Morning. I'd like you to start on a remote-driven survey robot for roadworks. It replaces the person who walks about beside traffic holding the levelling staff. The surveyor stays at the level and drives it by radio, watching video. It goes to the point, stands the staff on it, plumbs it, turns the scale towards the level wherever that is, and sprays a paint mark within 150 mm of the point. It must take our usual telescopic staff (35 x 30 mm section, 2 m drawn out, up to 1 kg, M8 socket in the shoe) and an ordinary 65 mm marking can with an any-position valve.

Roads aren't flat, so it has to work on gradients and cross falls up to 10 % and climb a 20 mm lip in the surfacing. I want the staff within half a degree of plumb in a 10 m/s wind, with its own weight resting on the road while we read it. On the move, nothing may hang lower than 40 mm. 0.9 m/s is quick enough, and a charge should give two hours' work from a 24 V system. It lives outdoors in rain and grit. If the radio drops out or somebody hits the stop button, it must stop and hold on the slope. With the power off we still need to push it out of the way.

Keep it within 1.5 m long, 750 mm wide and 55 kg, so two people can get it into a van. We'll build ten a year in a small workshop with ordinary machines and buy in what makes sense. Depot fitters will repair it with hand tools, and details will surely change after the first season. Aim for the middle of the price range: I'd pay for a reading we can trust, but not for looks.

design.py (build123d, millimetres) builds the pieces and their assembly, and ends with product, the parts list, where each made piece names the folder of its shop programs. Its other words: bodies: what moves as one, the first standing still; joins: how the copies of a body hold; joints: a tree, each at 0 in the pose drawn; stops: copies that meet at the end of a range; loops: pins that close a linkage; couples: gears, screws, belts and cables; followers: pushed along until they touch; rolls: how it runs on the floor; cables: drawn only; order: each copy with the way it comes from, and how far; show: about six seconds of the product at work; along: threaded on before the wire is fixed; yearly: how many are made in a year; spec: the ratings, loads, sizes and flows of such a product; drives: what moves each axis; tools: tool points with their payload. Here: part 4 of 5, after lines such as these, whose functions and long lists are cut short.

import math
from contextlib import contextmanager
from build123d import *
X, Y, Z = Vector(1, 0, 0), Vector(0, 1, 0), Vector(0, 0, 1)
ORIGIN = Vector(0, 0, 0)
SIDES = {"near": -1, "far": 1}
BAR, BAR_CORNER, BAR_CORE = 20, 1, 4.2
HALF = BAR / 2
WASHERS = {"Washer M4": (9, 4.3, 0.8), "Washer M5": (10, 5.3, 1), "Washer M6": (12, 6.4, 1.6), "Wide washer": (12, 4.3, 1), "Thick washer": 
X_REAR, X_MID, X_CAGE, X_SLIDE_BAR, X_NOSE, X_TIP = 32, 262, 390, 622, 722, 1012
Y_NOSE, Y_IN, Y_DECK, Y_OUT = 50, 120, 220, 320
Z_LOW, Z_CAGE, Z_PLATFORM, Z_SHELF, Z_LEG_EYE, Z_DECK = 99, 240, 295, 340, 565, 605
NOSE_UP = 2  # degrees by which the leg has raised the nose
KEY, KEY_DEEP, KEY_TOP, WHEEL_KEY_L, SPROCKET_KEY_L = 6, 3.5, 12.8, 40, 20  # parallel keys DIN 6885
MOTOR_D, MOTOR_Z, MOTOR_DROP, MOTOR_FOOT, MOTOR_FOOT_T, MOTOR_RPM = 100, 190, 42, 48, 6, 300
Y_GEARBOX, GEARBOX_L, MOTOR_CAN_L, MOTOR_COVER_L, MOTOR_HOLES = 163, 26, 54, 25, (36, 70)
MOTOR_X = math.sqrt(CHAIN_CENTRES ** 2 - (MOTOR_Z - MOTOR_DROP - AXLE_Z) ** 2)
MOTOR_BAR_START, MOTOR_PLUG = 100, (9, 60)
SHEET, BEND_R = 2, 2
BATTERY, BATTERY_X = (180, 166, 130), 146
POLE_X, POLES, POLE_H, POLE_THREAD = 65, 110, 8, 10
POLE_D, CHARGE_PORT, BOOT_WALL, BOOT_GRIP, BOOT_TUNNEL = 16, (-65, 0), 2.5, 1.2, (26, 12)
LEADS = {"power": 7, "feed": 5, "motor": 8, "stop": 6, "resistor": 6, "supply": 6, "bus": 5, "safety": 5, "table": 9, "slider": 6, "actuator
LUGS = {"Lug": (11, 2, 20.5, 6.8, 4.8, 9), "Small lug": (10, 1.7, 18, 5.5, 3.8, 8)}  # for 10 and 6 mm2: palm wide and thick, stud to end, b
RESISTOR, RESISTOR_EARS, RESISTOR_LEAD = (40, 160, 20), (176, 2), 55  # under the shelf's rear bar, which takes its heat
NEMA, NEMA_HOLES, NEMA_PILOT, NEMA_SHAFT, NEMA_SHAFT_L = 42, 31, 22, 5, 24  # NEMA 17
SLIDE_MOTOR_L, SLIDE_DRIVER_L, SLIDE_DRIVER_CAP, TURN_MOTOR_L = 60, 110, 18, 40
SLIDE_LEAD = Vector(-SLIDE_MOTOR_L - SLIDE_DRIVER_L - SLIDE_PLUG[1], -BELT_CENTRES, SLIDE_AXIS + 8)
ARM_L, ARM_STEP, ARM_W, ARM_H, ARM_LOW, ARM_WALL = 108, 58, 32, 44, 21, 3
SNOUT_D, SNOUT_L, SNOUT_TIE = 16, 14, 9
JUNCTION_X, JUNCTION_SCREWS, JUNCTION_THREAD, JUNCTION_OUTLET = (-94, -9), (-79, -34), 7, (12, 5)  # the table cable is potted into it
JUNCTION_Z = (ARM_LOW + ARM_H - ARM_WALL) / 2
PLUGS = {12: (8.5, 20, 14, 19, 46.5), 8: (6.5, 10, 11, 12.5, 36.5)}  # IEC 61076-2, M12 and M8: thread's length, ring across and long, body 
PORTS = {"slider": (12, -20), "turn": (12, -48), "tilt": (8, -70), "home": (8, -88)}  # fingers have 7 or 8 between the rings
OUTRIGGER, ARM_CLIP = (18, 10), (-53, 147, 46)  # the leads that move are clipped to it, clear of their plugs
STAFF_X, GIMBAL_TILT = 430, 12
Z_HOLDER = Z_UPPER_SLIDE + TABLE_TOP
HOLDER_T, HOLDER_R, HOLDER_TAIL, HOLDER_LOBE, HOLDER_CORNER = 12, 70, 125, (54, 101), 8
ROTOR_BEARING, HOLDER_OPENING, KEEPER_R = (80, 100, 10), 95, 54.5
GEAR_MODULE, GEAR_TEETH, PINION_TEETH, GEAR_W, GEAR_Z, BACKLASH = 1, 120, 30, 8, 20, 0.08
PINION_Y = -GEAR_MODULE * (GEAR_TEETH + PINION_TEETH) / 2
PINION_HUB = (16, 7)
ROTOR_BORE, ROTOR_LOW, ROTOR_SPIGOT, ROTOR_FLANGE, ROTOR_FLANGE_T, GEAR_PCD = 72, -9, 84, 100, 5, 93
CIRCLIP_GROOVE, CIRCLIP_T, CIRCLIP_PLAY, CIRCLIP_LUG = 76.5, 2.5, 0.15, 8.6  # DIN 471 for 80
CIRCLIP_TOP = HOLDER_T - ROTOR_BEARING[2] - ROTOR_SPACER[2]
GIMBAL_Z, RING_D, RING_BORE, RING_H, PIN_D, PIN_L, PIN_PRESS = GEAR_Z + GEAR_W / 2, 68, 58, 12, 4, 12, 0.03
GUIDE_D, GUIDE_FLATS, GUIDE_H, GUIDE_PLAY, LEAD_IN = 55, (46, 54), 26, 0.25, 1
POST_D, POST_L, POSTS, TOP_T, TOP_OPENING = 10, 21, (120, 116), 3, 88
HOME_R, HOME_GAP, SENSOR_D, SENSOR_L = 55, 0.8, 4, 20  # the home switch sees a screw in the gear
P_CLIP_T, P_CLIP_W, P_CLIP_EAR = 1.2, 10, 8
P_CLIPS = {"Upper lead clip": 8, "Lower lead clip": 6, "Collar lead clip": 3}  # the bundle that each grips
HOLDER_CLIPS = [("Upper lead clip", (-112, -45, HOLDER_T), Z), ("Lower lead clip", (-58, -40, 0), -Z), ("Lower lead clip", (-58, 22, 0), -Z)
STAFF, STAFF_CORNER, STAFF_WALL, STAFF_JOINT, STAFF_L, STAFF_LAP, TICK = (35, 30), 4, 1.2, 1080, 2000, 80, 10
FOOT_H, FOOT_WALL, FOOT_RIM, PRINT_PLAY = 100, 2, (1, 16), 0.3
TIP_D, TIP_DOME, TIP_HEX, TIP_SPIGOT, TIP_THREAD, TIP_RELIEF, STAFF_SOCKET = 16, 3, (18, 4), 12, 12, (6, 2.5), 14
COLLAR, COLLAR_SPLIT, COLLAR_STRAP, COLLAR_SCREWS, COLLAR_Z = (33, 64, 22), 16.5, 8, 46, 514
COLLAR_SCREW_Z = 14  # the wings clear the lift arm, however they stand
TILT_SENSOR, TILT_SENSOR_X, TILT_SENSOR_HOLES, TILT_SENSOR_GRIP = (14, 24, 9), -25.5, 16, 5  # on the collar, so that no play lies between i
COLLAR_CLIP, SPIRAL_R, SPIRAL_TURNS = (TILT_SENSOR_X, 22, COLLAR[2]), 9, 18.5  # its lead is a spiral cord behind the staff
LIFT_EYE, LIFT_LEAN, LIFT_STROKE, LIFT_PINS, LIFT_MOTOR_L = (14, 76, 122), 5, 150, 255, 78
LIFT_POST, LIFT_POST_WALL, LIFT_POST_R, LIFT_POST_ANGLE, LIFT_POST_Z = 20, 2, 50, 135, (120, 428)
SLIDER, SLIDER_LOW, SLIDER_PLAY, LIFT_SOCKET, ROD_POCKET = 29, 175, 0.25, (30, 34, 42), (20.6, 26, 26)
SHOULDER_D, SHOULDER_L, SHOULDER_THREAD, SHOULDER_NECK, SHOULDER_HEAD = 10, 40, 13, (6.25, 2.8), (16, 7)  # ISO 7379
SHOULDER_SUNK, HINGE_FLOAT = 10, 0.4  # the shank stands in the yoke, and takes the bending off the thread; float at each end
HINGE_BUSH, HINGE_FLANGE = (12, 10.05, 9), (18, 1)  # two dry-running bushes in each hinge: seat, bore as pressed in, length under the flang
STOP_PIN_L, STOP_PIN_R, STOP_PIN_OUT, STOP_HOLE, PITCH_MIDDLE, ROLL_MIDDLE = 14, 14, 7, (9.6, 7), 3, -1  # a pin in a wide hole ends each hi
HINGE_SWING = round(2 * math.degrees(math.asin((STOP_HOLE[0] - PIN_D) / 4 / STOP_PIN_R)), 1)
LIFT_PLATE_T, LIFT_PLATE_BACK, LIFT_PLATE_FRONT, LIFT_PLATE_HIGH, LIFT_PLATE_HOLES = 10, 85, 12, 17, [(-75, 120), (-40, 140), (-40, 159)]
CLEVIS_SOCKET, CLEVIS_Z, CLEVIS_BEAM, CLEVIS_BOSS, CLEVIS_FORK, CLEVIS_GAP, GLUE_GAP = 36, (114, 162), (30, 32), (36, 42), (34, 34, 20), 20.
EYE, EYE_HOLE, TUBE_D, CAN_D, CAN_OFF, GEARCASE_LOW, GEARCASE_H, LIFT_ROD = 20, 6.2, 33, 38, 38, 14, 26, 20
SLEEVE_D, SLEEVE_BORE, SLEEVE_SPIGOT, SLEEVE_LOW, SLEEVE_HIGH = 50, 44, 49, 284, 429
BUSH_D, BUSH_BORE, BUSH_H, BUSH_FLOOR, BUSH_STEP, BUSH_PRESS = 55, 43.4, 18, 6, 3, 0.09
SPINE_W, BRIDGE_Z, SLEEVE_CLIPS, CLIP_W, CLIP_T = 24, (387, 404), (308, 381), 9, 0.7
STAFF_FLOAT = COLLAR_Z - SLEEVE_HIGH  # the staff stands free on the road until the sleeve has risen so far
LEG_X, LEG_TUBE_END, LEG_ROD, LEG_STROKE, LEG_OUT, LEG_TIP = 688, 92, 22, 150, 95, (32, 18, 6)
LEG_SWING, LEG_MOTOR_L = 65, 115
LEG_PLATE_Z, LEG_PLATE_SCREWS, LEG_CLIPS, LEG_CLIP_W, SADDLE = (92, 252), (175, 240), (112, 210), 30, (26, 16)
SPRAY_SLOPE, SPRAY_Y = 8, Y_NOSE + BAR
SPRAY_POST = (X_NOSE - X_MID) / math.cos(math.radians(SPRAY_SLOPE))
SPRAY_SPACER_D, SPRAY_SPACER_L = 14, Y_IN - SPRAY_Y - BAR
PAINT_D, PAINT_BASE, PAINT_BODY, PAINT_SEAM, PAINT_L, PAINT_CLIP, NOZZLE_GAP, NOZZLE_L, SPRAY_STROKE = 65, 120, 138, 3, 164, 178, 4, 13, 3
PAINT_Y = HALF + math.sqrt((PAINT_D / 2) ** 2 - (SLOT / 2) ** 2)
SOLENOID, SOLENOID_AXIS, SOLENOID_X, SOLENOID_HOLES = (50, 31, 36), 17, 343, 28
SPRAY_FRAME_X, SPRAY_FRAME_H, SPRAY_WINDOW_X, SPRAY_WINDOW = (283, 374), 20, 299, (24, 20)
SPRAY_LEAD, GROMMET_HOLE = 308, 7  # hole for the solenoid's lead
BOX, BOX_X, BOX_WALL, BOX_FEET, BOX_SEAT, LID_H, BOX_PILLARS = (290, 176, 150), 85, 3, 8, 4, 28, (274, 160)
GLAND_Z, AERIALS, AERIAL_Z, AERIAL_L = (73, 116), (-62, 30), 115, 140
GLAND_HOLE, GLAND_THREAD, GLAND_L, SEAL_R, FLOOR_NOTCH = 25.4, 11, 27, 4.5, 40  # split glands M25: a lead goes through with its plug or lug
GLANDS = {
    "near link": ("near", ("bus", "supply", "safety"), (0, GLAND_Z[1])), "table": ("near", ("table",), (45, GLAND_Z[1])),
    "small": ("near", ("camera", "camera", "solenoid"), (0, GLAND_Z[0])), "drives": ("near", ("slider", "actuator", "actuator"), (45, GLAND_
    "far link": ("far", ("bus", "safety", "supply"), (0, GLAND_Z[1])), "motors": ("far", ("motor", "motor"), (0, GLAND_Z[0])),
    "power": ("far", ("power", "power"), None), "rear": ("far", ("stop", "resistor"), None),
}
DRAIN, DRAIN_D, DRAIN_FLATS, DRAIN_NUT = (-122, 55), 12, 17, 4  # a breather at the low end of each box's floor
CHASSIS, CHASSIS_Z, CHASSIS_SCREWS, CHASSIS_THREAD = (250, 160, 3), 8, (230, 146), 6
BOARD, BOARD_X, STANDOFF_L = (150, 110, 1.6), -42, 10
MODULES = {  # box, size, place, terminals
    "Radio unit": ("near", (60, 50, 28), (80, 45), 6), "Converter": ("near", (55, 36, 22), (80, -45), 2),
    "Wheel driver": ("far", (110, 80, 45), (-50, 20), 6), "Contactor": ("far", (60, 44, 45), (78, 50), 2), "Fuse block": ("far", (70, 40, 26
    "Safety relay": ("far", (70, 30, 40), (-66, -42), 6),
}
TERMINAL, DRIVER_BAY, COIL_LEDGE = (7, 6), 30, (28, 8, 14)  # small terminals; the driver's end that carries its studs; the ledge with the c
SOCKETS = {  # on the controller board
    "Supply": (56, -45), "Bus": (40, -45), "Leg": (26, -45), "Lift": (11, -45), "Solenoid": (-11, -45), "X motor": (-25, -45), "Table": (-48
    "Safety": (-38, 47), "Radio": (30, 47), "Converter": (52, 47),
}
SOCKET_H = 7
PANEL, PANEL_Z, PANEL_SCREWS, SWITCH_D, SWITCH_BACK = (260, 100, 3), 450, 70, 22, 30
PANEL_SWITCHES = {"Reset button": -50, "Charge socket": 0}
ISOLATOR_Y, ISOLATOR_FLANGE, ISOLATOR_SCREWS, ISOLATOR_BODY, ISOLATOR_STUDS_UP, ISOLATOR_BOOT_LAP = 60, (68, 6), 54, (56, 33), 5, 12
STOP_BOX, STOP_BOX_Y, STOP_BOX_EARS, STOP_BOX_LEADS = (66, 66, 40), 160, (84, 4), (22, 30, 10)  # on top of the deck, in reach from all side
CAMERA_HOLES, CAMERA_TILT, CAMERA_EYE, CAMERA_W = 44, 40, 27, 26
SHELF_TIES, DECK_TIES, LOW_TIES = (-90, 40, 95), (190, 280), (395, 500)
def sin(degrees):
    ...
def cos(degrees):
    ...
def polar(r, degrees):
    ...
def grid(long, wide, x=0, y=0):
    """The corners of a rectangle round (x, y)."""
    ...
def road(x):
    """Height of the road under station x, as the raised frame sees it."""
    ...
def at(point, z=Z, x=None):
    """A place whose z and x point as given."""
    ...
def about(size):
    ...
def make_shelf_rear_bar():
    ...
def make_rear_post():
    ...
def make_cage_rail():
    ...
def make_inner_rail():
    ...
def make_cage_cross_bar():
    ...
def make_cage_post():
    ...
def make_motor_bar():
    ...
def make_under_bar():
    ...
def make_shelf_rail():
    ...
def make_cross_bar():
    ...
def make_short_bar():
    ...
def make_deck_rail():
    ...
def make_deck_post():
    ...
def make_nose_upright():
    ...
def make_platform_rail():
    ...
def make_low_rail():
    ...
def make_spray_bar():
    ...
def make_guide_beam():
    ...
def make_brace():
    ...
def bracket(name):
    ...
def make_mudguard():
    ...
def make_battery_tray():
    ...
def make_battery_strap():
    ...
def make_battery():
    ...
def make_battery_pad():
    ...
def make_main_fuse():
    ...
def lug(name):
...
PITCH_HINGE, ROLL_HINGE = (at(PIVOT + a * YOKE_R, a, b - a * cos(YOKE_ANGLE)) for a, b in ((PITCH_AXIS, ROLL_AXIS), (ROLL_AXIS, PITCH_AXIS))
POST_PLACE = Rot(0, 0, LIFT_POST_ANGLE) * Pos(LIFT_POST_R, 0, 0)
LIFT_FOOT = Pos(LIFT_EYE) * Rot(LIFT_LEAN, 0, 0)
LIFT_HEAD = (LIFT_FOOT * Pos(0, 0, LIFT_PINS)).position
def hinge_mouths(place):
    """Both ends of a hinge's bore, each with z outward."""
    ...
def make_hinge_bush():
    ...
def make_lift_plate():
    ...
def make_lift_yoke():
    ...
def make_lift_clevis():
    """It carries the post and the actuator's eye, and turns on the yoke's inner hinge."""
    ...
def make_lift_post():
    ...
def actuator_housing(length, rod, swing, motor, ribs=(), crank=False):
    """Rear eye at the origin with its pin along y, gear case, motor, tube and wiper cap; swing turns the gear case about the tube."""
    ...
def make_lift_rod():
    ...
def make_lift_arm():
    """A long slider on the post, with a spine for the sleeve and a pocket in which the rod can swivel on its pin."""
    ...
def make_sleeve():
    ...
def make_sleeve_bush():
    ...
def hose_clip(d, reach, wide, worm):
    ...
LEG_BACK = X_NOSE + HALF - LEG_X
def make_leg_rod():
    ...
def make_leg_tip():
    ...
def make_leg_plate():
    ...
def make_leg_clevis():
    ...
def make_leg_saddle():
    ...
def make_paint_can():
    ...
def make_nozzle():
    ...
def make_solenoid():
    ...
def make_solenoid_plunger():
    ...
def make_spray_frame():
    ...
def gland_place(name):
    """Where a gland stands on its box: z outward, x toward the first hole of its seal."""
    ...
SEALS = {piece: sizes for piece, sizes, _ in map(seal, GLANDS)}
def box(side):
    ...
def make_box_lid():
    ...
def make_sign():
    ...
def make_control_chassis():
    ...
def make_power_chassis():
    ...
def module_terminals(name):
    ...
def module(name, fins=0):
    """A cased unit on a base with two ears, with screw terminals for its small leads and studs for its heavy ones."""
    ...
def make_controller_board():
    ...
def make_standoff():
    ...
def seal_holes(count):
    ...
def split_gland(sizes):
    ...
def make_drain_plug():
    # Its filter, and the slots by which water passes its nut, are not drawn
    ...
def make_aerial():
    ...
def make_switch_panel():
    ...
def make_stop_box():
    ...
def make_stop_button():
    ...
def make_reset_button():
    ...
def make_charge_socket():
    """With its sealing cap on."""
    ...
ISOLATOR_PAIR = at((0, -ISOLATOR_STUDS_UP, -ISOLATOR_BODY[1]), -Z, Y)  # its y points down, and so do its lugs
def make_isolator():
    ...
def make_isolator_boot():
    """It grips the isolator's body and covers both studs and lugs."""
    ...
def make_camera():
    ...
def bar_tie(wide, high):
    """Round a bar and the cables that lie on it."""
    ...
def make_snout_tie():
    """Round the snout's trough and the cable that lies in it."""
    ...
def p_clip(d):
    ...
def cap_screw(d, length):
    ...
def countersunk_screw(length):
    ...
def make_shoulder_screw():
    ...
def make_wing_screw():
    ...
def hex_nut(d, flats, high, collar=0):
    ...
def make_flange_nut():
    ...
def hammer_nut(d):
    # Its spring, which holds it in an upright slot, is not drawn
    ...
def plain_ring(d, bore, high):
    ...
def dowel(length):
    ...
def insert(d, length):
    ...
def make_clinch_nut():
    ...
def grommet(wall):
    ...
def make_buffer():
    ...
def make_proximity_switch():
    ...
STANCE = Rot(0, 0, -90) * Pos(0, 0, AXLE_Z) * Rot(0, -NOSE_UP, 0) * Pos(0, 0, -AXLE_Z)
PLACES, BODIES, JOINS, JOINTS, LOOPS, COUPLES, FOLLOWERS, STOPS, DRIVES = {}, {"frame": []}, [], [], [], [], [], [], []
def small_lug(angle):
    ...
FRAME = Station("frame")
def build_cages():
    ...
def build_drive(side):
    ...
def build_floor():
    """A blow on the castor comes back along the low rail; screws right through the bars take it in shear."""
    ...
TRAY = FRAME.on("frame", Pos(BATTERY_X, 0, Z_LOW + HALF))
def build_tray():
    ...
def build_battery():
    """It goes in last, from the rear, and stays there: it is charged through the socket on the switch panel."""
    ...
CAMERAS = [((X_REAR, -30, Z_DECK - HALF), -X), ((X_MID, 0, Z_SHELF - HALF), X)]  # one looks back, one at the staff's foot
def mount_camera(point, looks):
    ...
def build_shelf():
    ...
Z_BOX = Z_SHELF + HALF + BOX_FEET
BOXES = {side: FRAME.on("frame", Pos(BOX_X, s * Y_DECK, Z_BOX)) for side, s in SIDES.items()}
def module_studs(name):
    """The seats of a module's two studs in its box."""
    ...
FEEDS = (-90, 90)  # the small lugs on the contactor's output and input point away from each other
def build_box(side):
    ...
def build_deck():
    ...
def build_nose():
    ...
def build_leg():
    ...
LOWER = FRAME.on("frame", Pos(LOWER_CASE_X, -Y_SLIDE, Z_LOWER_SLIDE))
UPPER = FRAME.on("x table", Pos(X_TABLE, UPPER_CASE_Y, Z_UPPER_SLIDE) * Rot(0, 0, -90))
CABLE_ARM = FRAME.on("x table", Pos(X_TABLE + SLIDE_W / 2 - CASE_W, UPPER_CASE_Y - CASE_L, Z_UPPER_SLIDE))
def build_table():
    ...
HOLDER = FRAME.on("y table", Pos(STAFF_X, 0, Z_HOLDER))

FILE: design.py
def build_holder():
    rotor, ring, guide, shaft = (HOLDER.on(body) for body in ("rotor", "gimbal ring", "staff guide", "turn motor shaft"))
    seat, centre, mesh = HOLDER_T - ROTOR_BEARING[2], Z * GIMBAL_Z, Vector(polar(1, 180 / PINION_TEETH - 90))
    with HOLDER.aside("holder", Z, 60):
        HOLDER.put("Holder plate", Location(), Z)
        HOLDER.put("Proximity switch", Pos(*HOME, GEAR_Z - HOME_GAP), -Z)
        HOLDER.several("Set screw M3x12", [(0, HOME_R + SENSOR_D / 2 + 12, HOLDER_T / 2)], Y)
        for clip in HOLDER_CLIPS:
            HOLDER.clip(*clip)
        HOLDER.step([HOLDER.copy("Rotor bearing outer ring", Pos(0, 0, seat)), rotor.copy("Rotor bearing inner ring", Pos(0, 0, seat))], Z)
        HOLDER.washed("M4x8", [(x, y, HOLDER_T) for x, y in KEEPERS], Z, "Wide washer")
        motor = HOLDER.step([HOLDER.copy("Turn motor", Pos(0, PINION_Y)), shaft.copy("Turn motor shaft", at((0, PINION_Y, 0), Z, mesh))], -Z)
        HOLDER.screws("M3x16", [(x, y, HOLDER_T) for x, y in grid(NEMA_HOLES, NEMA_HOLES, 0, PINION_Y)], Z)
        with HOLDER.aside("rotor", Z, 40):
            with HOLDER.aside("gimbal", Z, 40):
                window = guide.put("Staff guide", Pos(centre), Z)
                JOINS.extend([guide.put("Gimbal bush", at(centre + way * GUIDE_FLATS[1] / 2, way), way), window, "press"] for way in (Y, -Y))
                hoop = ring.put("Gimbal ring", Pos(centre - Z * RING_H / 2), -Z)
                JOINS.extend([ring.put("Gimbal bush", at(centre + way * RING_D / 2, way), way), hoop, "press"] for way in (X, -X))
                JOINS.extend([ring.put("Gimbal pin", at(centre + way * (RING_D / 2 - PIN_L), way), way), hoop, "press"] for way in (Y, -Y))  # pressed flush
            hub = rotor.put("Rotor", Location(), -Z)
            JOINS.extend([rotor.put("Gimbal pin", at(centre + way * (ROTOR_SPIGOT / 2 - 0.2 - PIN_L), way), way), hub, "press"] for way in (X, -X))
            gear = rotor.put("Turn gear", Pos(0, 0, GEAR_Z), Z)
            rotor.screws("M3x12", [(x, y, GEAR_Z + GEAR_W) for x, y in GEAR_SCREWS], Z)
            rotor.screws("M4x8", [(*HOME, GEAR_Z + GEAR_W)], Z)
        rotor.put("Rotor spacer", Pos(0, 0, CIRCLIP_TOP), -Z)
        rotor.band("Circlip", Pos(0, 0, CIRCLIP_TOP - CIRCLIP_T))
        pinion = shaft.put("Turn pinion", at((0, PINION_Y, GEAR_Z), Z, mesh), Z)
        shaft.several("Set screw M3x5", [Vector(0, PINION_Y, GEAR_Z - PINION_HUB[1] / 2) + mesh * (NEMA_SHAFT / 2 - 0.5 + 5)], mesh)
    HOLDER.screws("M3x20", [(x, y, HOLDER_T) for x, y in HOLDER_FIXINGS], Z)
    HOLDER.put("Gear band", Pos(0, 0, HOLDER_T), Z)
    HOLDER.several("Holder post", [(x, y, HOLDER_T) for x, y in grid(*POSTS)], Z)
    HOLDER.put("Top plate", Pos(0, 0, HOLDER_T + POST_L), Z)
    HOLDER.screws("M4x35", [(x, y, HOLDER_T + POST_L + TOP_T) for x, y in grid(*POSTS)], Z)
    HOLDER.joint("staff turn", "hinge", "y table", "rotor", (0, 0, HOLDER_T), Z, range=[-180, 180])
    HOLDER.joint("turn motor", "hinge", "y table", shaft.body, (0, PINION_Y, 0), Z)
    HOLDER.joint("gimbal roll", "hinge", "rotor", ring.body, centre, X, range=[-GIMBAL_TILT, GIMBAL_TILT])
    HOLDER.joint("gimbal pitch", "hinge", ring.body, guide.body, centre, Y, range=[-GIMBAL_TILT, GIMBAL_TILT])
    COUPLES.append({"follows": "turn motor", "drive": "staff turn", "ratio": -GEAR_TEETH / PINION_TEETH, "between": [pinion, gear]})
    # 0.42 N m through 4 : 1
    DRIVES.append({"joint": "staff turn", "by": motor, "rated": 1.2, "peak": 1.5, "speed": 30})


STAFF_AXIS = FRAME.on("staff", Pos(STAFF_X, 0, 0))
LIFT = STAFF_AXIS.on("lift actuator", LIFT_FOOT)
STAFF_Z = road(STAFF_X) + TIP_L


def bushed(here, piece, hinge):
    """A piece with a bush pressed into each end of its hinge's bore."""
    name = here.put(piece, Location(), Z)
    JOINS.extend([here.on(here.body, mouth).put("Hinge bush", Location(), Z, HINGE_BUSH[2] + 1), name, "press"] for mouth in hinge_mouths(hinge))
    return name


def build_lift():
    base, yoke, clevis, sleeve = (STAFF_AXIS.on(body) for body in ("frame", "lift yoke", "lift clevis", "lift arm"))
    rod, eye, spine = LIFT.on("lift"), Vector(LIFT_EYE), Vector(polar(1, LIFT_POST_ANGLE))
    holes_under = [(x, y, Z_LOW - HALF) for x, y in LIFT_PLATE_HOLES]
    base.nuts(holes_under[:1], -Z, X)
    base.nuts(holes_under[1:], -Z, Y)
    with FRAME.aside("lift plate", -Z, 50):
        plate = bushed(base, "Lift plate", PITCH_HINGE)
    base.bolts(holes_under, -Z, LIFT_PLATE_T)
    with FRAME.aside("lift", -PITCH_AXIS, STOP_PIN_OUT + 3, then=[X * 70]):
        carrier = bushed(clevis, "Lift clevis", ROLL_HINGE)
        with FRAME.aside("yoke", -ROLL_AXIS, 20):
            link = yoke.put("Lift yoke", at(PIVOT, PITCH_AXIS.cross(ROLL_AXIS), PITCH_AXIS + ROLL_AXIS), Z)
            pins = [yoke.on(yoke.body, hinge).put("Stop pin", Pos(STOP_PIN_R, 0, STOP_PIN_OUT - STOP_PIN_L), Z, STOP_PIN_L) for hinge in (PITCH_HINGE, ROLL_HINGE)]
            JOINS.extend([pin, link, "press"] for pin in pins)
        yoke.put("Shoulder screw", ROLL_HINGE * Pos(0, 0, -SHOULDER_SUNK), ROLL_AXIS, SHOULDER_L + SHOULDER_THREAD)
        JOINS.append([clevis.put("Lift post", POST_PLACE * Pos(0, 0, LIFT_POST_Z[0]), Z, 50), carrier, "glue"])  # with epoxy
        unit = LIFT.step([LIFT.copy("Lift actuator", Rot(0, 0, -90)), rod.copy("Lift rod", Location())], Z)
        clevis.screws("M6x45", [eye + X * CLEVIS_FORK[0] / 2], X)
        clevis.several("Lock nut M6", [eye - X * CLEVIS_FORK[0] / 2], -X)
        arm = sleeve.put("Lift arm", Location(), Z, LIFT_POST_Z[1] - SLIDER_LOW)
        sleeve.washed("M6x40", [LIFT_HEAD + X * LIFT_SOCKET[0] / 2], X, "Washer M6")
        sleeve.several("Lock nut M6", [LIFT_HEAD - X * LIFT_SOCKET[0] / 2], -X, 10)
        with FRAME.aside("sleeve", -spine, 40):
            tube = sleeve.put("Sleeve", Pos(0, 0, SLEEVE_LOW + BUSH_FLOOR), Z)
            bushes = [sleeve.put("Sleeve bush", at((0, 0, z), way), -way) for z, way in ((SLEEVE_LOW, Z), (SLEEVE_HIGH, -Z))]
            JOINS.extend([bush, tube, "press"] for bush in bushes)
        for z in SLEEVE_CLIPS:
            clip = sleeve.band("Sleeve clip", at((0, 0, z), Z, spine))
            JOINS.extend([[clip, tube, "clamp"], [clip, arm, "clamp"]])
    yoke.put("Shoulder screw", PITCH_HINGE * Pos(0, 0, -SHOULDER_SUNK), PITCH_AXIS, SHOULDER_L + SHOULDER_THREAD)

    staff = STAFF_AXIS.on("staff", Pos(0, 0, STAFF_Z))
    staff.step([staff.copy(piece, Location()) for piece in ("Staff lower tube", "Staff upper tube", "Staff band")], Z, 820)
    staff.put("Staff foot", Location(), -Z, FOOT_H)
    staff.put("Staff tip", at(ORIGIN, -Z), -Z, TIP_THREAD + 4)
    with staff.aside("collar", -X, 60):
        collar = STAFF_AXIS.put("Collar", Pos(0, 0, COLLAR_Z), Z)
        inserts = STAFF_AXIS.several("Insert M5", [(COLLAR_SPLIT, y, COLLAR_Z + COLLAR_SCREW_Z) for y in about(COLLAR_SCREWS)], X)
        shelf = [Vector(TILT_SENSOR_X, y, COLLAR_Z + COLLAR[2]) for y in about(TILT_SENSOR_HOLES)]
        clip = Vector(COLLAR_CLIP) + Z * COLLAR_Z
        inserts = inserts + STAFF_AXIS.several("Insert M3", shelf, Z) + STAFF_AXIS.several("Insert M4", [clip_screw("Collar lead clip", clip)], Z)
        STAFF_AXIS.put("Inclinometer", Pos(TILT_SENSOR_X, 0, COLLAR_Z + COLLAR[2]), Z)
        STAFF_AXIS.screws("M3x10", [p + Z * TILT_SENSOR_GRIP for p in shelf], Z)
        STAFF_AXIS.clip("Collar lead clip", clip)
    STAFF_AXIS.put("Collar strap", Pos(STAFF[0] / 2, 0, COLLAR_Z), X)
    STAFF_AXIS.several("Wing screw", [(STAFF[0] / 2 + COLLAR_STRAP, y, COLLAR_Z + COLLAR_SCREW_Z) for y in about(COLLAR_SCREWS)], X)
    JOINS.extend([name, collar, "press"] for name in inserts)  # the knurled inserts are melted in
    for name, on, moves, hinge, axis, middle, meet in (("lift pitch", base, yoke, PITCH_HINGE, PITCH_AXIS, PITCH_MIDDLE, [pins[0], plate]), ("lift roll", yoke, clevis, ROLL_HINGE, ROLL_AXIS, ROLL_MIDDLE, [carrier, pins[1]])):
        ends = [middle - HINGE_SWING, middle + HINGE_SWING]
        STAFF_AXIS.joint(name, "hinge", on.body, moves.body, hinge.position, axis, range=ends)
        STOPS.extend({"joint": name, "at": end, "between": meet} for end in ends)
    STAFF_AXIS.joint("lift arm", "slide", clevis.body, sleeve.body, POST_PLACE.position + Z * SLEEVE_LOW, Z, range=[0, LIFT_STROKE + 0.5])
    LIFT.joint("lift swing", "hinge", clevis.body, LIFT.body, ORIGIN, X, range=[-2, 0])
    LOOPS.append({"between": [sleeve.body, rod.body], "at": STAFF_AXIS.point(LIFT_HEAD), "axis": STAFF_AXIS.way(X)})
    LIFT.joint("lift", "slide", LIFT.body, "lift", (0, 0, LIFT_PINS - 30), Z, range=[0, LIFT_STROKE])
    HOLDER.joint("staff float", "slide", "staff guide", "staff", (0, 0, GIMBAL_Z), Z, range=[0, LIFT_STROKE - STAFF_FLOAT + 10])
    FOLLOWERS.append({"joint": "staff float", "between": [collar, bushes[1]], "toward": -1})
    for z in (SLEEVE_LOW + BUSH_FLOOR / 2, SLEEVE_HIGH - BUSH_FLOOR / 2):
        LOOPS.append({"between": ["staff", sleeve.body], "type": "slot", "at": STAFF_AXIS.point(0, 0, z), "axis": STAFF_AXIS.way(X), "along": STAFF_AXIS.way(Z)})
    # It has no brake of its own: its screw locks itself
    DRIVES.append({"joint": "lift", "by": unit, "rated": 150, "peak": 300, "speed": 20, "brake": True})


SPRAY = FRAME.on("frame", at((X_NOSE, -SPRAY_Y, Z_LOW), Vector(sin(SPRAY_SLOPE), 0, cos(SPRAY_SLOPE)), Vector(-cos(SPRAY_SLOPE), 0, sin(SPRAY_SLOPE))))


def build_sprayer():
    plunger, nozzle, post = SPRAY.on("spray plunger"), SPRAY.on("spray nozzle"), Vector(SPRAY_POST, HALF + SPRAY_SPACER_L, 0)
    upright = Vector(sin(SPRAY_SLOPE), 0, cos(SPRAY_SLOPE))
    SPRAY.nuts([(0, -HALF, 0)], Y, upright)
    SPRAY.nuts([post], -Y, upright)
    with FRAME.aside("sprayer", X, 200, then=[Y * -400]):
        bar = SPRAY.put("Spray bar", at((-HALF, 0, 0), X, Y), Z)
        SPRAY.bolt_on("Spray frame", Pos(SPRAY_FRAME_X[0], 0, 0), [(x, HALF, 0) for x in (SPRAY_WINDOW_X, SOLENOID_X)], Y, X, SHEET)
        SPRAY.several("Spray grommet", [(SPRAY_LEAD, PAINT_Y, SPRAY_FRAME_H + SHEET)], Z)
        unit = SPRAY.step([SPRAY.copy("Solenoid", Pos(SOLENOID_X, PAINT_Y, 0)), plunger.copy("Solenoid plunger", Pos(SOLENOID_X, PAINT_Y, 0))], -Z, 50)
        SPRAY.screws("M4x6", [(SOLENOID_X + x, PAINT_Y + SOLENOID_AXIS + SHEET, 0) for x in about(SOLENOID_HOLES)], Y)
    SPRAY.through([ORIGIN], Y, "M5x18")
    SPRAY.put("Spray spacer", at(post, -Y), Z)
    SPRAY.washed("M5x55", [(SPRAY_POST, -HALF, 0)], -Y, then=[X * -150, Z * 700])
    place = at((PAINT_BASE, PAINT_Y, 0), X, -Z)
    can, cap = SPRAY.step([SPRAY.copy("Paint can", place), nozzle.copy("Nozzle", place)], -X, 60)
    clip = SPRAY.band("Can clip", at((PAINT_CLIP, PAINT_Y, 0), X, -Y))
    JOINS.extend([[clip, can, "clamp"], [clip, bar, "clamp"]])
    SPRAY.joint("spray", "slide", "frame", plunger.body, (SOLENOID_X, PAINT_Y, 0), -X, range=[0, SPRAY_STROKE])
    SPRAY.joint("spray valve", "slide", "frame", nozzle.body, (PAINT_BASE + PAINT_L, PAINT_Y, 0), -X, range=[0, SPRAY_STROKE])
    STOPS.extend({"joint": "spray", "at": end, "between": unit[::-1]} for end in (0, SPRAY_STROKE))
    DRIVES.append({"joint": "spray", "by": unit, "rated": 25, "peak": 60, "speed": 30})
    FOLLOWERS.append({"joint": "spray valve", "between": [cap, unit[1]], "toward": -1})


STOP_STATION = FRAME.on("frame", Pos(X_REAR, STOP_BOX_Y, Z_DECK + HALF))
ISOLATOR = FRAME.on("frame", at((X_REAR - HALF - PANEL[2], ISOLATOR_Y, PANEL_Z), -X, Y))


def build_controls():
    face = X_REAR - HALF
    FRAME.bolt_on("Switch panel", at((face, 0, PANEL_Z), -X, -Y), [(face, y, z) for y, z in grid(2 * Y_IN, PANEL_SCREWS, 0, PANEL_Z)], -X, Z, PANEL[2])
    for piece, y in PANEL_SWITCHES.items():
        FRAME.put(piece, at((face - PANEL[2], y, PANEL_Z), -X, Y), -X, 60)
        FRAME.several("Switch nut", [(face, y, PANEL_Z)], X, 60)
    switch, corners = ISOLATOR.put("Isolator", Location(), Z, 60), grid(ISOLATOR_SCREWS, ISOLATOR_SCREWS)
    ISOLATOR.screws("M5x18", [(x, y, ISOLATOR_FLANGE[1]) for x, y in corners], Z)
    ISOLATOR.several("Lock nut M5", [(x, y, -PANEL[2]) for x, y in corners], -Z, 80)
    for seat in stud_places(ISOLATOR_PAIR):
        ISOLATOR.lugs(seat)
    JOINS.append([ISOLATOR.put("Isolator boot", Location(), -Z), switch, "press"])
    ears = [(0, y, 0) for y in about(STOP_BOX_EARS[0])]
    STOP_STATION.nuts(ears, Z, Y)
    STOP_STATION.step([STOP_STATION.copy("Stop box", Location()), STOP_STATION.copy("Stop button", Pos(0, 0, STOP_BOX[2]))], Z)
    STOP_STATION.bolts(ears, Z, STOP_BOX_EARS[1])
    mount_camera(*CAMERAS[0])


build_cages()
build_tray()
build_drive("near")
build_drive("far")
build_floor()
build_shelf()
build_box("near")
build_box("far")
build_deck()
build_nose()
build_sprayer()
build_leg()
build_table()
build_holder()
build_lift()
build_controls()
build_battery()

PLUMB = round((Z_HOLDER + GIMBAL_Z - PIVOT.Z) * math.tan(math.radians(NOSE_UP)), 1)  # table x at which the staff stands upright
STAFF_AT_REST = {"table x": 0, "table y": 0, "staff turn": 0, "lift": 0}
for joint in JOINTS:
    if joint["name"] in STAFF_AT_REST:
        joint["after"] = {name: 0 for name in STAFF_AT_REST if name != joint["name"]}


# ---------------------------------------------------------------- Cables
# Rails
#   battery 25.6 V, 60 A: main fuse 75 A on its pole, isolator 100 A, contactor 100 A; red and black leads of 10 mm2 with a lug at each end, for 30 A rated and 58 A peak
#   charging, 10 A: keyed socket on the switch panel, and a lead of its own to the battery's fused charge port
#   switched 24 V: from the contactor to the wheel driver, and by a feed of 6 mm2 to the fuse block; there a fuse of 10 A, and the supply link of 1.5 mm2 to the board
#     on the board, fuses of 3 A for the X motor cable, 3 A for the table cable and 1.5 A for the solenoid's lead
#   steady 24 V: a feed of 6 mm2 from the contactor's input to the fuse block; there a fuse of 3 A and the supply link to the board, for its 5 V regulator, the home switch, the converter and the safety relay's own supply
#     a second fuse of 3 A and the relay's contacts to the contactor's coil and to the wheel driver's enable and brake supply
#   return: from the board by the supply link to the fuse block's bar, then by the wheel driver to the battery
#   12 V, 3 A: from the converter to the radio unit and its cameras;  5 V, 0.5 A: controller, bus, encoder, potentiometers and inclinometer
# Overvoltage
#   A full battery takes no charge. The wheel driver's chopper, which works with the driver disabled and the contactor open too, then holds the switched rail at 30.5 V
#   Its resistor of 2.2 ohm takes 14 A, or 420 W, and 120 W for good: both motors brake with 330 W at their rated torque, and a grade of 12 % gives 61 W
#   On the board a suppressor on each rail clamps under 44 V; all that these rails feed through electronics bears 45 V or more
# Loads and inputs
#   wheel motors, 12 A each and 25 A peak, with brakes of 0.6 A and encoders: wheel driver, one hybrid cable each
#   slide motors, 2 A each, with their own drivers, brakes and absolute encoders: switched 24 V and RS-485, X motor cable and table cable
#   turn motor, 1.5 A: stepper module on the board;  its multi-turn absolute encoder and the inclinometer: 5 V and RS-485;  home switch: an input;  all by the table cable
#   lift, 1.5 A, and leg, 2.5 A: a bridge of 3.6 A each on the board, and an analogue input for each one's potentiometer; their own cables of five cores
#   spray solenoid, 0.8 A: transistor on the board, white lead
#   stop button, two channels, and reset button: inputs of the safety relay, by one cable of six cores to the stop box
# Stop
#   The stop button drops the safety relay; so does the board, which opens the relay's return by the safety link when the radio is lost
#   The relay opens the contactor, disables the wheel driver and cuts the brakes' supply, which the motors cannot feed: the brakes close at once
#   It closes again only when the reset button is pressed. The board reads the relay and the switched rail, and clears every command when either falls
CABLES = []


def run(here, *corners, sweep=90):
    """Points and directions of a cable on one body: straight from corner to corner, round each as widely as there is room."""
    corners = [Vector(c) for c in corners]
    legs = [b - a for a, b in zip(corners, corners[1:])]
    turns = [0, *(math.tan(math.radians(a.get_angle(b)) / 2) for a, b in zip(legs, legs[1:])), 0]
    room = [leg.length / max(a + b, 1e-9) for leg, a, b in zip(legs, turns, turns[1:])]
    back = [0, *(min(sweep, a, b) * t for a, b, t in zip(room, room[1:], turns[1:])), 0]
    points = []
    for k, leg in enumerate(legs):
        way = leg.normalized()
        for p in (corners[k] + way * back[k], corners[k + 1] - way * back[k + 1]):
            if not points or (p - points[-1][0]).length > 0.5:
                points.append((p, way))
    return [[here.body, here.point(p), here.way(way)] for p, way in points]


def cable(d, *runs, finish="black rubber"):
    CABLES.append({"d": d, "finish": finish, "through": [point for part in runs for point in part]})


def boxed(side, x, y, z):
    return Vector(BOX_X + x, SIDES[side] * Y_DECK + y, Z_BOX + z)


def terminal(name, k, z):
    """Up from a module's terminal to height z in its box."""
    side, _, place, _ = MODULES[name]
    top = Vector(*place, CHASSIS_Z + CHASSIS[2] + TERMINAL[1]) + module_terminals(name)[k]
    return [boxed(side, top.X, top.Y, level) for level in (top.Z, z)]


def from_lug(here, seat, *straight, name="Lug"):
    """Out of the lug on that seat, and straight on through these distances."""
    _, _, end, barrel, *_ = LUGS[name]
    return [on(here.on(here.body, seat), x, 0, barrel / 2) for x in (end, *(end + s for s in straight))]


def socket(name, z):
    """Up from a socket of the controller board."""
    x, y = SOCKETS[name]
    return [boxed("near", BOARD_X + x, y, level) for level in (CHASSIS_Z + CHASSIS[2] + STANDOFF_L + BOARD[2] + SOCKET_H, z)]


def gland(name, k, inside=22, outside=22):
    """Out of a box through one hole of a gland's seal."""
    side, leads, _ = GLANDS[name]
    hole = gland_place(name) * Pos(seal_holes(len(leads))[k])
    return [boxed(side, *(hole * Pos(0, 0, z)).position) for z in (-GLAND_THREAD - inside, -GLAND_THREAD, GLAND_L, GLAND_L + outside)]


def on(here, *point):
    """A point of another station, as the frame sees it."""
    return (STANCE.inverse() * here.place * Pos(Vector(*point))).position


def jumper(d, start, end, z, sweep=90, **finish):
    """From one module's terminal to another's."""
    cable(d, run(FRAME, *terminal(*start, z), *terminal(*end, z)[::-1], sweep=sweep), **finish)


def behind(switch, deep, aside=0):
    """A point behind the switch panel."""
    return Vector(X_REAR - HALF - PANEL[2] + deep, PANEL_SWITCHES[switch] + aside, PANEL_Z)


def wire_power():
    red, top, box = {"finish": "red rubber"}, SHEET + BATTERY[2] + POLE_H, BOXES["far"]
    plus, minus = (Pos(POLE_X, y, top) for y in about(POLES))
    (switched, live), (driver_plus, driver_minus), isolator = module_studs("Contactor"), module_studs("Wheel driver"), stud_places(ISOLATOR_PAIR)
    cable(LEADS["power"], run(FRAME, *from_lug(TRAY, plus * FUSE_SEAT, 15, 45), *from_lug(ISOLATOR, isolator[0], 15, 50)[::-1]), **red)
    cable(LEADS["power"], run(FRAME, *from_lug(ISOLATOR, isolator[1], 15, 45), (140, 85, 300), *gland("power", 1, 45, 32)[::-1], *from_lug(box, live, 15)[::-1]), **red)
    cable(LEADS["power"], run(FRAME, *from_lug(box, switched, 24.5), *from_lug(box, driver_plus)), **red)
    rise = from_lug(box, driver_minus, 26)
    cable(LEADS["power"], run(FRAME, *rise, rise[1] + Z * 68, *gland("power", 0, 113, 50), *from_lug(TRAY, minus * POLE_SEAT, 12, 40)[::-1]))
    for seat, angle, k in zip((switched, live), FEEDS, (0, 4)):
        rise = from_lug(box, seat * small_lug(angle), 17, name="Small lug")
        cable(LEADS["feed"], run(FRAME, *rise, rise[1] + Z * 38, *terminal("Fuse block", k, 96)[::-1]), **red)
    jumper(4, ("Fuse block", 2), ("Wheel driver", 3), 150)
    outlet = Vector(X_REAR + RESISTOR[0] / 2, RESISTOR_LEAD, Z_SHELF - HALF - RESISTOR[2] / 2)
    cable(LEADS["resistor"], run(FRAME, *terminal("Wheel driver", 2, 140), *gland("rear", 1, 129, 36), outlet + X * 50, outlet, sweep=20))
    port = on(TRAY, *CHARGE_PORT, top)
    cable(6, run(FRAME, port, port + Z * 70, behind("Charge socket", 70), behind("Charge socket", SWITCH_BACK)))
    for k, s in enumerate((1, -1)):
        plug, lie = Vector(MOTOR_X, s * (Y_GEARBOX + MOTOR_PLUG[0]), MOTOR_Z + MOTOR_PLUG[1]), Z_SHELF + HALF + 4.1
        droop = [(140, -10, 380), (X_MID, -50, lie)] if s < 0 else [(165, 0, 385), (X_MID, -20, lie)]
        cable(LEADS["motor"], run(FRAME, *terminal("Wheel driver", 5 - k, 94), *gland("motors", k, 20, 36 + 14 * k), *droop, (X_MID, s * 120, lie), (310, s * 165, lie), plug + Z * 40, plug, sweep=45))
    for k, (name, end) in enumerate((("Bus", terminal("Wheel driver", 1, 122)), ("Safety", terminal("Safety relay", 4, 112)), ("Supply", terminal("Fuse block", 3, 108)))):
        cable(LEADS[name.lower()], run(FRAME, *socket(name, 112 + 8 * (k == 0)), *gland("near link", -k, 22, 60), *gland("far link", k, 18, 60)[::-1], *end[::-1]))


def wire_safety():
    jumper(4, ("Fuse block", 1), ("Safety relay", 5), 64)
    jumper(4, ("Safety relay", 0), ("Wheel driver", 0), 80)
    for k in (0, 1):
        jumper(2.5, ("Safety relay", 2 - k), ("Contactor", 1 - k), 158 + 5 * k, 15)
    x, apart, long = STOP_BOX_LEADS
    ports = [on(STOP_STATION, x, y, -long) for y in about(apart)]
    cable(LEADS["stop"], run(FRAME, *terminal("Safety relay", 3, 136), *gland("rear", 0, 125, 24), (80, 106, 310), (62, 103, 380), (62, 103, 556), ports[1] - Z * 46, ports[1], sweep=22))
    cable(4, run(FRAME, ports[0], ports[0] - Z * 30, (66, 40, 560), behind("Reset button", 52) + Z * 50, behind("Reset button", 52), behind("Reset button", SWITCH_BACK)))


def wire_radio():
    cable(3, run(FRAME, *socket("Converter", 44), *terminal("Converter", 0, 44)[::-1]), finish="red rubber")
    jumper(3, ("Converter", 1), ("Radio unit", 5), 56, finish="red rubber")
    cable(3, run(FRAME, *socket("Radio", 52), *terminal("Radio unit", 0, 52)[::-1]))
    for k, y in enumerate(AERIALS):
        stud = boxed("near", 11 - BOX[0] / 2, y, AERIAL_Z)
        cable(2.5, run(FRAME, *terminal("Radio unit", 4 - k, 160), stud + X * 40 + Z * 45, stud + X * 20, stud))
    for k, ((point, _), way) in enumerate(zip(CAMERAS, ([(62, -80, 500)], [(215, -45, 375)]))):
        plug = Vector(point) - Z * CAMERA_EYE - Y * CAMERA_W / 2
        cable(LEADS["camera"], run(FRAME, *terminal("Radio unit", 1 + k, 54), boxed("near", -4 * k, 30 - 14 * k, 54), *gland("small", k, 14 + 10 * k, 22), *way, plug - Y * 34, plug))

def wire_table():
    lie, edge = Z_DECK + HALF, -Y_DECK - HALF
    plug = on(LOWER, SLIDE_LEAD)
    cable(LEADS["slider"], run(FRAME, *socket("X motor", 96), *gland("drives", 0, 36, 40), (290, -110, 400), (330, -200, 520), (385, edge - 14, 600), (405, edge, plug.Z), (455, plug.Y, plug.Z), plug))
    snout = on(CABLE_ARM, SNOUT - X * SNOUT_L)
    rail = lie + LEADS["table"] / 2 + 0.1
    cable(LEADS["table"], run(FRAME, *socket("Table", 150), boxed("near", 45, -45, 150), *gland("table", 0, 50, 50), (240, -90, 385), (310, -150, 385), (350, edge - 20, 530), (395, edge - 26, lie + 30), (335, -Y_DECK, rail), (-48, -Y_DECK, rail), (50, -204, lie + 70)),
          run(FRAME.on("x table"), snout - X * 8, on(CABLE_ARM, JUNCTION_X[0] - JUNCTION_OUTLET[1], SNOUT.Y, SNOUT.Z)))
    ends = {name: on(CABLE_ARM, x, ARM_W + PLUGS[d][-1], JUNCTION_Z) for name, (d, x) in PORTS.items()}
    table = FRAME.on("x table")
    plug = on(UPPER, SLIDE_LEAD)
    cable(LEADS["slider"], run(table, ends["slider"], (ends["slider"].X, plug.Y + 26, plug.Z), plug + Y * 26, plug))
    in_clip = lambda name, point, up=Z: Vector(point) + up * (P_CLIPS[name] / 2 + P_CLIP_T)
    upper, lower, first = (in_clip(*clip) for clip in HOLDER_CLIPS)
    fixed = on(CABLE_ARM, in_clip("Upper lead clip", ARM_CLIP))

    def over_tail(x, z, turn):
        """Through the upper clip into a loop that rolls as the table moves."""
        p = upper + (x, 0, z)
        return [(p.X, turn, p.Z), p, (p.X, 20, p.Z)]

    def to_plug(name, x, z, straight=20):
        """Out of that loop through the clip on the cable arm."""
        p = fixed + (-x, 0, z)
        return run(table, (p.X, 20, p.Z), p - Y * 7, p - Y * straight, ends[name] + Y * 16, ends[name])

    def round_edge(s):
        p, turn = lower + X * 1.5 * s, -84 - 2 * s
        return [p, (p.X, turn, p.Z), (p.X - 8, turn, upper.Z - 1), *over_tail(-1.55 * s, -2.1, turn)]

    motor, home = Vector(-NEMA / 2, PINION_Y - 16, 6 - TURN_MOTOR_L), first - X * 1.5
    cable(LEADS["turn"], run(HOLDER, motor, motor - X * 46, (-72, -96, upper.Z + 1.5), *over_tail(0, 1.5, -96)), to_plug("turn", 0, 1.5, 32), finish="grey rubber")
    cable(LEADS["sensor"], run(HOLDER, (*HOME, GEAR_Z - HOME_GAP - SENSOR_L), (*HOME, -16), (-40, HOME_R, -12), (home.X, HOME_R, home.Z), home, *round_edge(-1)), to_plug("home", 1.55, -2.1), finish="grey rubber")
    # The spiral cord is clipped at both ends. It closes to 56 and works from 110 to 290 long with about 0.5 N, so it never hangs slack as the staff turns, rises or sinks
    low, high = in_clip("Collar lead clip", COLLAR_CLIP) + Z * COLLAR_Z, first + X * 1.5
    start, end = low + Y * (P_CLIP_W / 2 + 2), high + Y * (P_CLIP_W / 2 + 2) + Z * Z_HOLDER
    quarters, coil = round(4 * SPIRAL_TURNS), []
    step = (end - start + X * 2 * SPIRAL_R) / quarters
    for k in range(1, quarters):
        point, way = start + step * k + polar(SPIRAL_R, 90 * k) - X * SPIRAL_R, Vector(polar(SPIRAL_R * math.pi / 2, 90 * k + 90)) + step
        coil.append([STAFF_AXIS.body if 2 * k < quarters else HOLDER.body, STAFF_AXIS.point(point), STAFF_AXIS.way(way.normalized())])
    cable(LEADS["sensor"], run(STAFF_AXIS, (low.X, TILT_SENSOR[1] / 2, low.Z), start), coil, run(HOLDER, end - Z * Z_HOLDER, *round_edge(1)), to_plug("tilt", -1.55, -2.1), finish="grey rubber")


def wire_actuators():
    def to_low_rail(name, hole, y):
        lie = Z_LOW + HALF + LEADS["actuator"] / 2
        return [*socket(name, GLAND_Z[0]), *gland("drives", hole, 24, 22 + 6 * hole), (220, y, 385), (300, y, 385), (300, y, lie), (LOW_TIES[1] + 10, y, lie)]

    case = Vector(CAN_OFF + CAN_D / 2 + 2, 0, GEARCASE_LOW + GEARCASE_H / 2)
    out, inside = Vector(sin(LEG_SWING), cos(LEG_SWING)), Y_NOSE - HALF - 3
    outlet = Vector(LEG_X, 0, Z_LEG_EYE - case.Z) + out * case.X
    upright = [(675, -inside, Z_LOW + HALF + 8), (X_NOSE, -inside, 150), (X_NOSE, inside, 180), (X_NOSE, inside, 370), (outlet.X - 3, inside, 410), (outlet.X - 3, inside, 495)]
    cable(LEADS["actuator"], run(FRAME, *to_low_rail("Leg", 1, -Y_NOSE - 3.5), (640, -Y_NOSE - 3.5, Z_LOW + HALF + 2.5), *upright, outlet + out * 17 - Z * 25, outlet + out * 17, outlet))
    cable(LEADS["actuator"], run(FRAME, *to_low_rail("Lift", 2, 3.5 - Y_NOSE), (580, 3.5 - Y_NOSE, Z_LOW + HALF + 2.5), (600, 10, 120)), run(LIFT, case + X * 30, case))
    x, z = SPRAY_LEAD, 10
    lead = [on(SPRAY, p) for p in ((x, PAINT_Y, 70), (x, PAINT_Y, z), (SOLENOID_X - SOLENOID[0] / 2, PAINT_Y, z))]
    cable(LEADS["solenoid"], run(FRAME, *socket("Solenoid", GLAND_Z[0] + 8), *gland("small", 2, 20, 30), (290, -85, 372), (320, -100, 290), (405, -118, 268), *lead), finish="white rubber")


wire_power()
wire_safety()
wire_radio()
wire_table()
wire_actuators()


def copies(name, piece):
    return [place * piece for place in PLACES[name]]


if __name__ == "__main__":
    assembly = Compound(children=[
        *copies("Shelf rear bar", make_shelf_rear_bar()),  # Shelf rear bar
        *copies("Rear post", make_rear_post()),  # Rear post
        *copies("Cage rail", make_cage_rail()),  # Cage rail
        *copies("Inner rail", make_inner_rail()),  # Inner rail
        *copies("Cage cross bar", make_cage_cross_bar()),  # Cage cross bar
        *copies("Cage post", make_cage_post()),  # Cage post
        *copies("Corner bracket", bracket("Corner bracket")),  # Corner bracket
        *copies("Short bar", make_short_bar()),  # Short bar
        *copies("Battery tray", make_battery_tray()),  # Battery tray
        *copies("Clinch nut", make_clinch_nut()),  # Clinch nut
        *copies("Motor bar", make_motor_bar()),  # Motor bar
        *copies("Small bracket", bracket("Small bracket")),  # Small bracket
        *copies("Mudguard", make_mudguard()),  # Mudguard
        *copies("Motor gearbox", make_motor_gearbox()),  # Motor gearbox
        *copies("Motor can", make_motor_can()),  # Motor can
        *copies("Motor end cover", make_motor_end_cover()),  # Motor end cover
        *copies("Motor shaft", make_motor_shaft()),  # Motor shaft
        *copies("Motor sprocket", make_motor_sprocket()),  # Motor sprocket
        *copies("Lock nut M8", hex_nut(8, 13, 6.8, 2.4)),  # Lock nut M8
        *copies("Axle", make_axle()),  # Axle
        *copies("Wheel key", parallel_key(WHEEL_KEY_L)),  # Wheel key
        *copies("Sprocket key", parallel_key(SPROCKET_KEY_L)),  # Sprocket key
        *copies("Drive hub", make_drive_hub()),  # Drive hub
        *copies("Drive rim", make_drive_rim()),  # Drive rim
        *copies("Drive tyre", make_drive_tyre()),  # Drive tyre
        *copies("Wheel spacer", make_wheel_spacer()),  # Wheel spacer
        *copies("Wheel sprocket", make_wheel_sprocket()),  # Wheel sprocket
        *copies("Sprocket spacer", make_sprocket_spacer()),  # Sprocket spacer
        *copies("Pillow block", make_pillow_block()),  # Pillow block
        *copies("Pillow block insert", make_pillow_insert()),  # Pillow block insert
        *copies("Thick washer", plain_ring(*WASHERS["Thick washer"])),  # Thick washer
        *copies("Chain", make_chain()),  # Chain
        *copies("Near chain hood", make_near_chain_hood()),  # Near chain hood
        *copies("Far chain hood", make_far_chain_hood()),  # Far chain hood
        *copies("Near chain pan", make_near_chain_pan()),  # Near chain pan
        *copies("Far chain pan", make_far_chain_pan()),  # Far chain pan
        *copies("Under bar", make_under_bar()),  # Under bar
        *copies("Low rail", make_low_rail()),  # Low rail
        *copies("Lock nut M5", hex_nut(5, 8, 4.7, 1.5)),  # Lock nut M5
        *copies("Low cable tie", bar_tie(9, 5.2)),  # Low cable tie
        *copies("Shelf rail", make_shelf_rail()),  # Shelf rail
        *copies("Cross bar", make_cross_bar()),  # Cross bar
        *copies("Cable tie", bar_tie(5, LEADS["table"] + 0.2)),  # Cable tie
        *copies("Camera", make_camera()),  # Camera
        *copies("Control box", box(-1)),  # Control box
        *copies("Control chassis", make_control_chassis()),  # Control chassis
        *copies("Sealing washer", plain_ring(*WASHERS["Sealing washer"])),  # Sealing washer
        *copies("Radio unit", module("Radio unit")),  # Radio unit
        *copies("Converter", module("Converter", 7)),  # Converter
        *copies("Standoff", make_standoff()),  # Standoff
        *copies("Controller board", make_controller_board()),  # Controller board
        *copies("Aerial", make_aerial()),  # Aerial
        *copies("Aerial nut", hex_nut(8, 11, 3)),  # Aerial nut
        *copies("Sign", make_sign()),  # Sign
        *copies("Gland 1x9", split_gland(SEALS["Gland 1x9"])),  # Gland 1x9
        *copies("Gland 2x8", split_gland(SEALS["Gland 2x8"])),  # Gland 2x8
        *copies("Gland 2x7", split_gland(SEALS["Gland 2x7"])),  # Gland 2x7
        *copies("Gland 2x6", split_gland(SEALS["Gland 2x6"])),  # Gland 2x6
        *copies("Gland 1x6 2x5", split_gland(SEALS["Gland 1x6 2x5"])),  # Gland 1x6 2x5
        *copies("Gland 2x4 1x3", split_gland(SEALS["Gland 2x4 1x3"])),  # Gland 2x4 1x3
        *copies("Drain plug", make_drain_plug()),  # Drain plug
        *copies("Drain nut", hex_nut(DRAIN_D, DRAIN_FLATS, DRAIN_NUT)),  # Drain nut
        *copies("Gland nut", hex_nut(25, 32, 6)),  # Gland nut
        *copies("Box lid", make_box_lid()),  # Box lid
        *copies("Power box", box(1)),  # Power box
        *copies("Power chassis", make_power_chassis()),  # Power chassis
        *copies("Wheel driver", module("Wheel driver", 9)),  # Wheel driver
        *copies("Contactor", module("Contactor")),  # Contactor
        *copies("Fuse block", module("Fuse block")),  # Fuse block
        *copies("Safety relay", module("Safety relay")),  # Safety relay
        *copies("Lug", lug("Lug")),  # Lug
        *copies("Small lug", lug("Small lug")),  # Small lug
        *copies("Flange nut", make_flange_nut()),  # Flange nut
        *copies("Brake resistor", make_brake_resistor()),  # Brake resistor
        *copies("Deck rail", make_deck_rail()),  # Deck rail
        *copies("Deck post", make_deck_post()),  # Deck post
        *copies("Nose upright", make_nose_upright()),  # Nose upright
        *copies("Platform rail", make_platform_rail()),  # Platform rail
        *copies("Brace", make_brace()),  # Brace
        *copies("Castor plate", make_castor_plate()),  # Castor plate
        *copies("Castor fork", make_castor_fork()),  # Castor fork
        *copies("Castor rim", make_castor_rim()),  # Castor rim
        *copies("Castor tyre", make_castor_tyre()),  # Castor tyre
        *copies("Spray bar", make_spray_bar()),  # Spray bar
        *copies("Spray frame", make_spray_frame()),  # Spray frame
        *copies("Spray grommet", grommet(SHEET)),  # Spray grommet
        *copies("Solenoid", make_solenoid()),  # Solenoid
        *copies("Solenoid plunger", make_solenoid_plunger()),  # Solenoid plunger
        *copies("Spray spacer", make_spray_spacer()),  # Spray spacer
        *copies("Paint can", make_paint_can()),  # Paint can
        *copies("Nozzle", make_nozzle()),  # Nozzle
        *copies("Can clip", hose_clip(PAINT_D, PAINT_Y + HALF, BAR, -130)),  # Can clip
        *copies("Leg plate", make_leg_plate()),  # Leg plate
        *copies("Leg saddle", make_leg_saddle()),  # Leg saddle
        *copies("Leg clevis", make_leg_clevis()),  # Leg clevis
        *copies("Leg actuator", actuator_housing(Z_LEG_EYE - LEG_TUBE_END, LEG_ROD, LEG_SWING, LEG_MOTOR_L, crank=True)),  # Leg actuator
        *copies("Leg rod", make_leg_rod()),  # Leg rod
        *copies("Lock nut M6", hex_nut(6, 10, 5.2, 1.8)),  # Lock nut M6
        *copies("Leg clip", hose_clip(TUBE_D, LEG_BACK + SHEET, LEG_CLIP_W + 2, 180)),  # Leg clip
        *copies("Leg tip", make_leg_tip()),  # Leg tip
        *copies("Lower slide body", slide_body("Lower")),  # Lower slide body
        *copies("Lower slide motor", make_slide_motor()),  # Lower slide motor
        *copies("Lower slide motor driver", make_slide_motor_driver()),  # Lower slide motor driver
        *copies("Bend relief", make_bend_relief()),  # Bend relief
        *copies("Lower belt cover", make_belt_cover()),  # Lower belt cover
        *copies("Lower slide table", make_slide_table()),  # Lower slide table
        *copies("Rail", make_rail()),  # Rail
        *copies("Carriage", make_carriage()),  # Carriage
        *copies("Stop block", make_stop_block()),  # Stop block
        *copies("Buffer", make_buffer()),  # Buffer
        *copies("Proximity switch", make_proximity_switch()),  # Proximity switch
        *copies("Lower cover strip", cover_strip("Lower")),  # Lower cover strip
        *copies("Table riser", make_table_riser()),  # Table riser
        *copies("Guide beam", make_guide_beam()),  # Guide beam
        *copies("Far riser", make_far_riser()),  # Far riser
        *copies("Upper slide body", slide_body("Upper")),  # Upper slide body
        *copies("Upper slide motor", make_slide_motor()),  # Upper slide motor
        *copies("Upper slide motor driver", make_slide_motor_driver()),  # Upper slide motor driver
        *copies("Upper belt cover", make_belt_cover()),  # Upper belt cover
        *copies("Upper slide table", make_slide_table()),  # Upper slide table
        *copies("Upper cover strip", cover_strip("Upper")),  # Upper cover strip
        *copies("Cable arm", make_cable_arm()),  # Cable arm
        *copies("Junction block", make_junction_block()),  # Junction block
        *copies("Plug M12", round_plug(12)),  # Plug M12
        *copies("Plug M8", round_plug(8)),  # Plug M8
        *copies("Snout tie", make_snout_tie()),  # Snout tie
        *copies("Holder plate", make_holder_plate()),  # Holder plate
        *copies("Upper lead clip", p_clip(P_CLIPS["Upper lead clip"])),  # Upper lead clip
        *copies("Lower lead clip", p_clip(P_CLIPS["Lower lead clip"])),  # Lower lead clip
        *copies("Collar lead clip", p_clip(P_CLIPS["Collar lead clip"])),  # Collar lead clip
        *copies("Rotor bearing outer ring", plain_ring(ROTOR_BEARING[1], 87.1, ROTOR_BEARING[2])),  # Rotor bearing outer ring
        *copies("Rotor bearing inner ring", plain_ring(87, ROTOR_BEARING[0], ROTOR_BEARING[2])),  # Rotor bearing inner ring
        *copies("Wide washer", plain_ring(*WASHERS["Wide washer"])),  # Wide washer
        *copies("Turn motor", make_turn_motor()),  # Turn motor
        *copies("Turn motor shaft", make_stepper_shaft()),  # Turn motor shaft
        *copies("Staff guide", make_staff_guide()),  # Staff guide
        *copies("Gimbal ring", make_gimbal_ring()),  # Gimbal ring
        *copies("Gimbal bush", make_gimbal_bush()),  # Gimbal bush
        *copies("Gimbal pin", dowel(PIN_L)),  # Gimbal pin
        *copies("Rotor", make_rotor()),  # Rotor
        *copies("Turn gear", make_turn_gear()),  # Turn gear
        *copies("Rotor spacer", make_rotor_spacer()),  # Rotor spacer
        *copies("Circlip", make_circlip()),  # Circlip
        *copies("Turn pinion", make_turn_pinion()),  # Turn pinion
        *copies("Gear band", make_gear_band()),  # Gear band
        *copies("Holder post", make_holder_post()),  # Holder post
        *copies("Top plate", make_top_plate()),  # Top plate
        *copies("Lift plate", make_lift_plate()),  # Lift plate
        *copies("Lift clevis", make_lift_clevis()),  # Lift clevis
        *copies("Hinge bush", make_hinge_bush()),  # Hinge bush
        *copies("Lift yoke", make_lift_yoke()),  # Lift yoke
        *copies("Stop pin", dowel(STOP_PIN_L)),  # Stop pin
        *copies("Lift post", make_lift_post()),  # Lift post
        *copies("Shoulder screw", make_shoulder_screw()),  # Shoulder screw
        *copies("Lift actuator", actuator_housing(LIFT_PINS - 17, LIFT_ROD, 90, LIFT_MOTOR_L, (30, 150, 210, 330))),  # Lift actuator
        *copies("Lift rod", make_lift_rod()),  # Lift rod
        *copies("Lift arm", make_lift_arm()),  # Lift arm
        *copies("Sleeve", make_sleeve()),  # Sleeve
        *copies("Sleeve bush", make_sleeve_bush()),  # Sleeve bush
        *copies("Sleeve clip", hose_clip(SLEEVE_D, LIFT_POST_R + SLIDER / 2, SLIDER, -155)),  # Sleeve clip
        *copies("Staff lower tube", make_staff_lower_tube()),  # Staff lower tube
        *copies("Staff upper tube", make_staff_upper_tube()),  # Staff upper tube
        *copies("Staff band", make_staff_band()),  # Staff band
        *copies("Staff foot", make_staff_foot()),  # Staff foot
        *copies("Staff tip", make_staff_tip()),  # Staff tip
        *copies("Collar", make_collar()),  # Collar
        *copies("Insert M5", insert(5, 8)),  # Insert M5
        *copies("Insert M4", insert(4, 8)),  # Insert M4
        *copies("Insert M3", insert(3, 6)),  # Insert M3
        *copies("Inclinometer", make_inclinometer()),  # Inclinometer
        *copies("Collar strap", make_collar_strap()),  # Collar strap
        *copies("Wing screw", make_wing_screw()),  # Wing screw
        *copies("Switch panel", make_switch_panel()),  # Switch panel
        *copies("Reset button", make_reset_button()),  # Reset button
        *copies("Charge socket", make_charge_socket()),  # Charge socket
        *copies("Stop box", make_stop_box()),  # Stop box
        *copies("Stop button", make_stop_button()),  # Stop button
        *copies("Switch nut", hex_nut(SWITCH_D, 28, 5)),  # Switch nut
        *copies("Isolator", make_isolator()),  # Isolator
        *copies("Isolator boot", make_isolator_boot()),  # Isolator boot
        *copies("Battery", make_battery()),  # Battery
        *copies("Main fuse", make_main_fuse()),  # Main fuse
        *copies("Fuse boot", make_fuse_boot()),  # Fuse boot
        *copies("Pole boot", make_pole_boot()),  # Pole boot
        *copies("Battery pad", make_battery_pad()),  # Battery pad
        *copies("Battery strap", make_battery_strap()),  # Battery strap
        *copies("Countersunk screw M4x10", countersunk_screw(10)),  # Countersunk screw M4x10
        *copies("Countersunk screw M4x12", countersunk_screw(12)),  # Countersunk screw M4x12
        *copies("Hammer nut M3", hammer_nut(3)),  # Hammer nut M3
        *copies("Hammer nut M4", hammer_nut(4)),  # Hammer nut M4
        *copies("Hammer nut M5", hammer_nut(5)),  # Hammer nut M5
        *copies("Screw M3x10", cap_screw(3, 10)),  # Screw M3x10
        *copies("Screw M3x12", cap_screw(3, 12)),  # Screw M3x12
        *copies("Screw M3x16", cap_screw(3, 16)),  # Screw M3x16
        *copies("Screw M3x20", cap_screw(3, 20)),  # Screw M3x20
        *copies("Screw M3x25", cap_screw(3, 25)),  # Screw M3x25
        *copies("Screw M3x6", cap_screw(3, 6)),  # Screw M3x6
        *copies("Screw M3x8", cap_screw(3, 8)),  # Screw M3x8
        *copies("Screw M4x10", cap_screw(4, 10)),  # Screw M4x10
        *copies("Screw M4x30", cap_screw(4, 30)),  # Screw M4x30
        *copies("Screw M4x35", cap_screw(4, 35)),  # Screw M4x35
        *copies("Screw M4x6", cap_screw(4, 6)),  # Screw M4x6
        *copies("Screw M4x8", cap_screw(4, 8)),  # Screw M4x8
        *copies("Screw M5x10", cap_screw(5, 10)),  # Screw M5x10
        *copies("Screw M5x12", cap_screw(5, 12)),  # Screw M5x12
        *copies("Screw M5x14", cap_screw(5, 14)),  # Screw M5x14
        *copies("Screw M5x16", cap_screw(5, 16)),  # Screw M5x16
        *copies("Screw M5x18", cap_screw(5, 18)),  # Screw M5x18
        *copies("Screw M5x25", cap_screw(5, 25)),  # Screw M5x25
        *copies("Screw M5x35", cap_screw(5, 35)),  # Screw M5x35
        *copies("Screw M5x40", cap_screw(5, 40)),  # Screw M5x40
        *copies("Screw M5x45", cap_screw(5, 45)),  # Screw M5x45
        *copies("Screw M5x55", cap_screw(5, 55)),  # Screw M5x55
        *copies("Screw M5x8", cap_screw(5, 8)),  # Screw M5x8
        *copies("Screw M6x10", cap_screw(6, 10)),  # Screw M6x10
        *copies("Screw M6x40", cap_screw(6, 40)),  # Screw M6x40
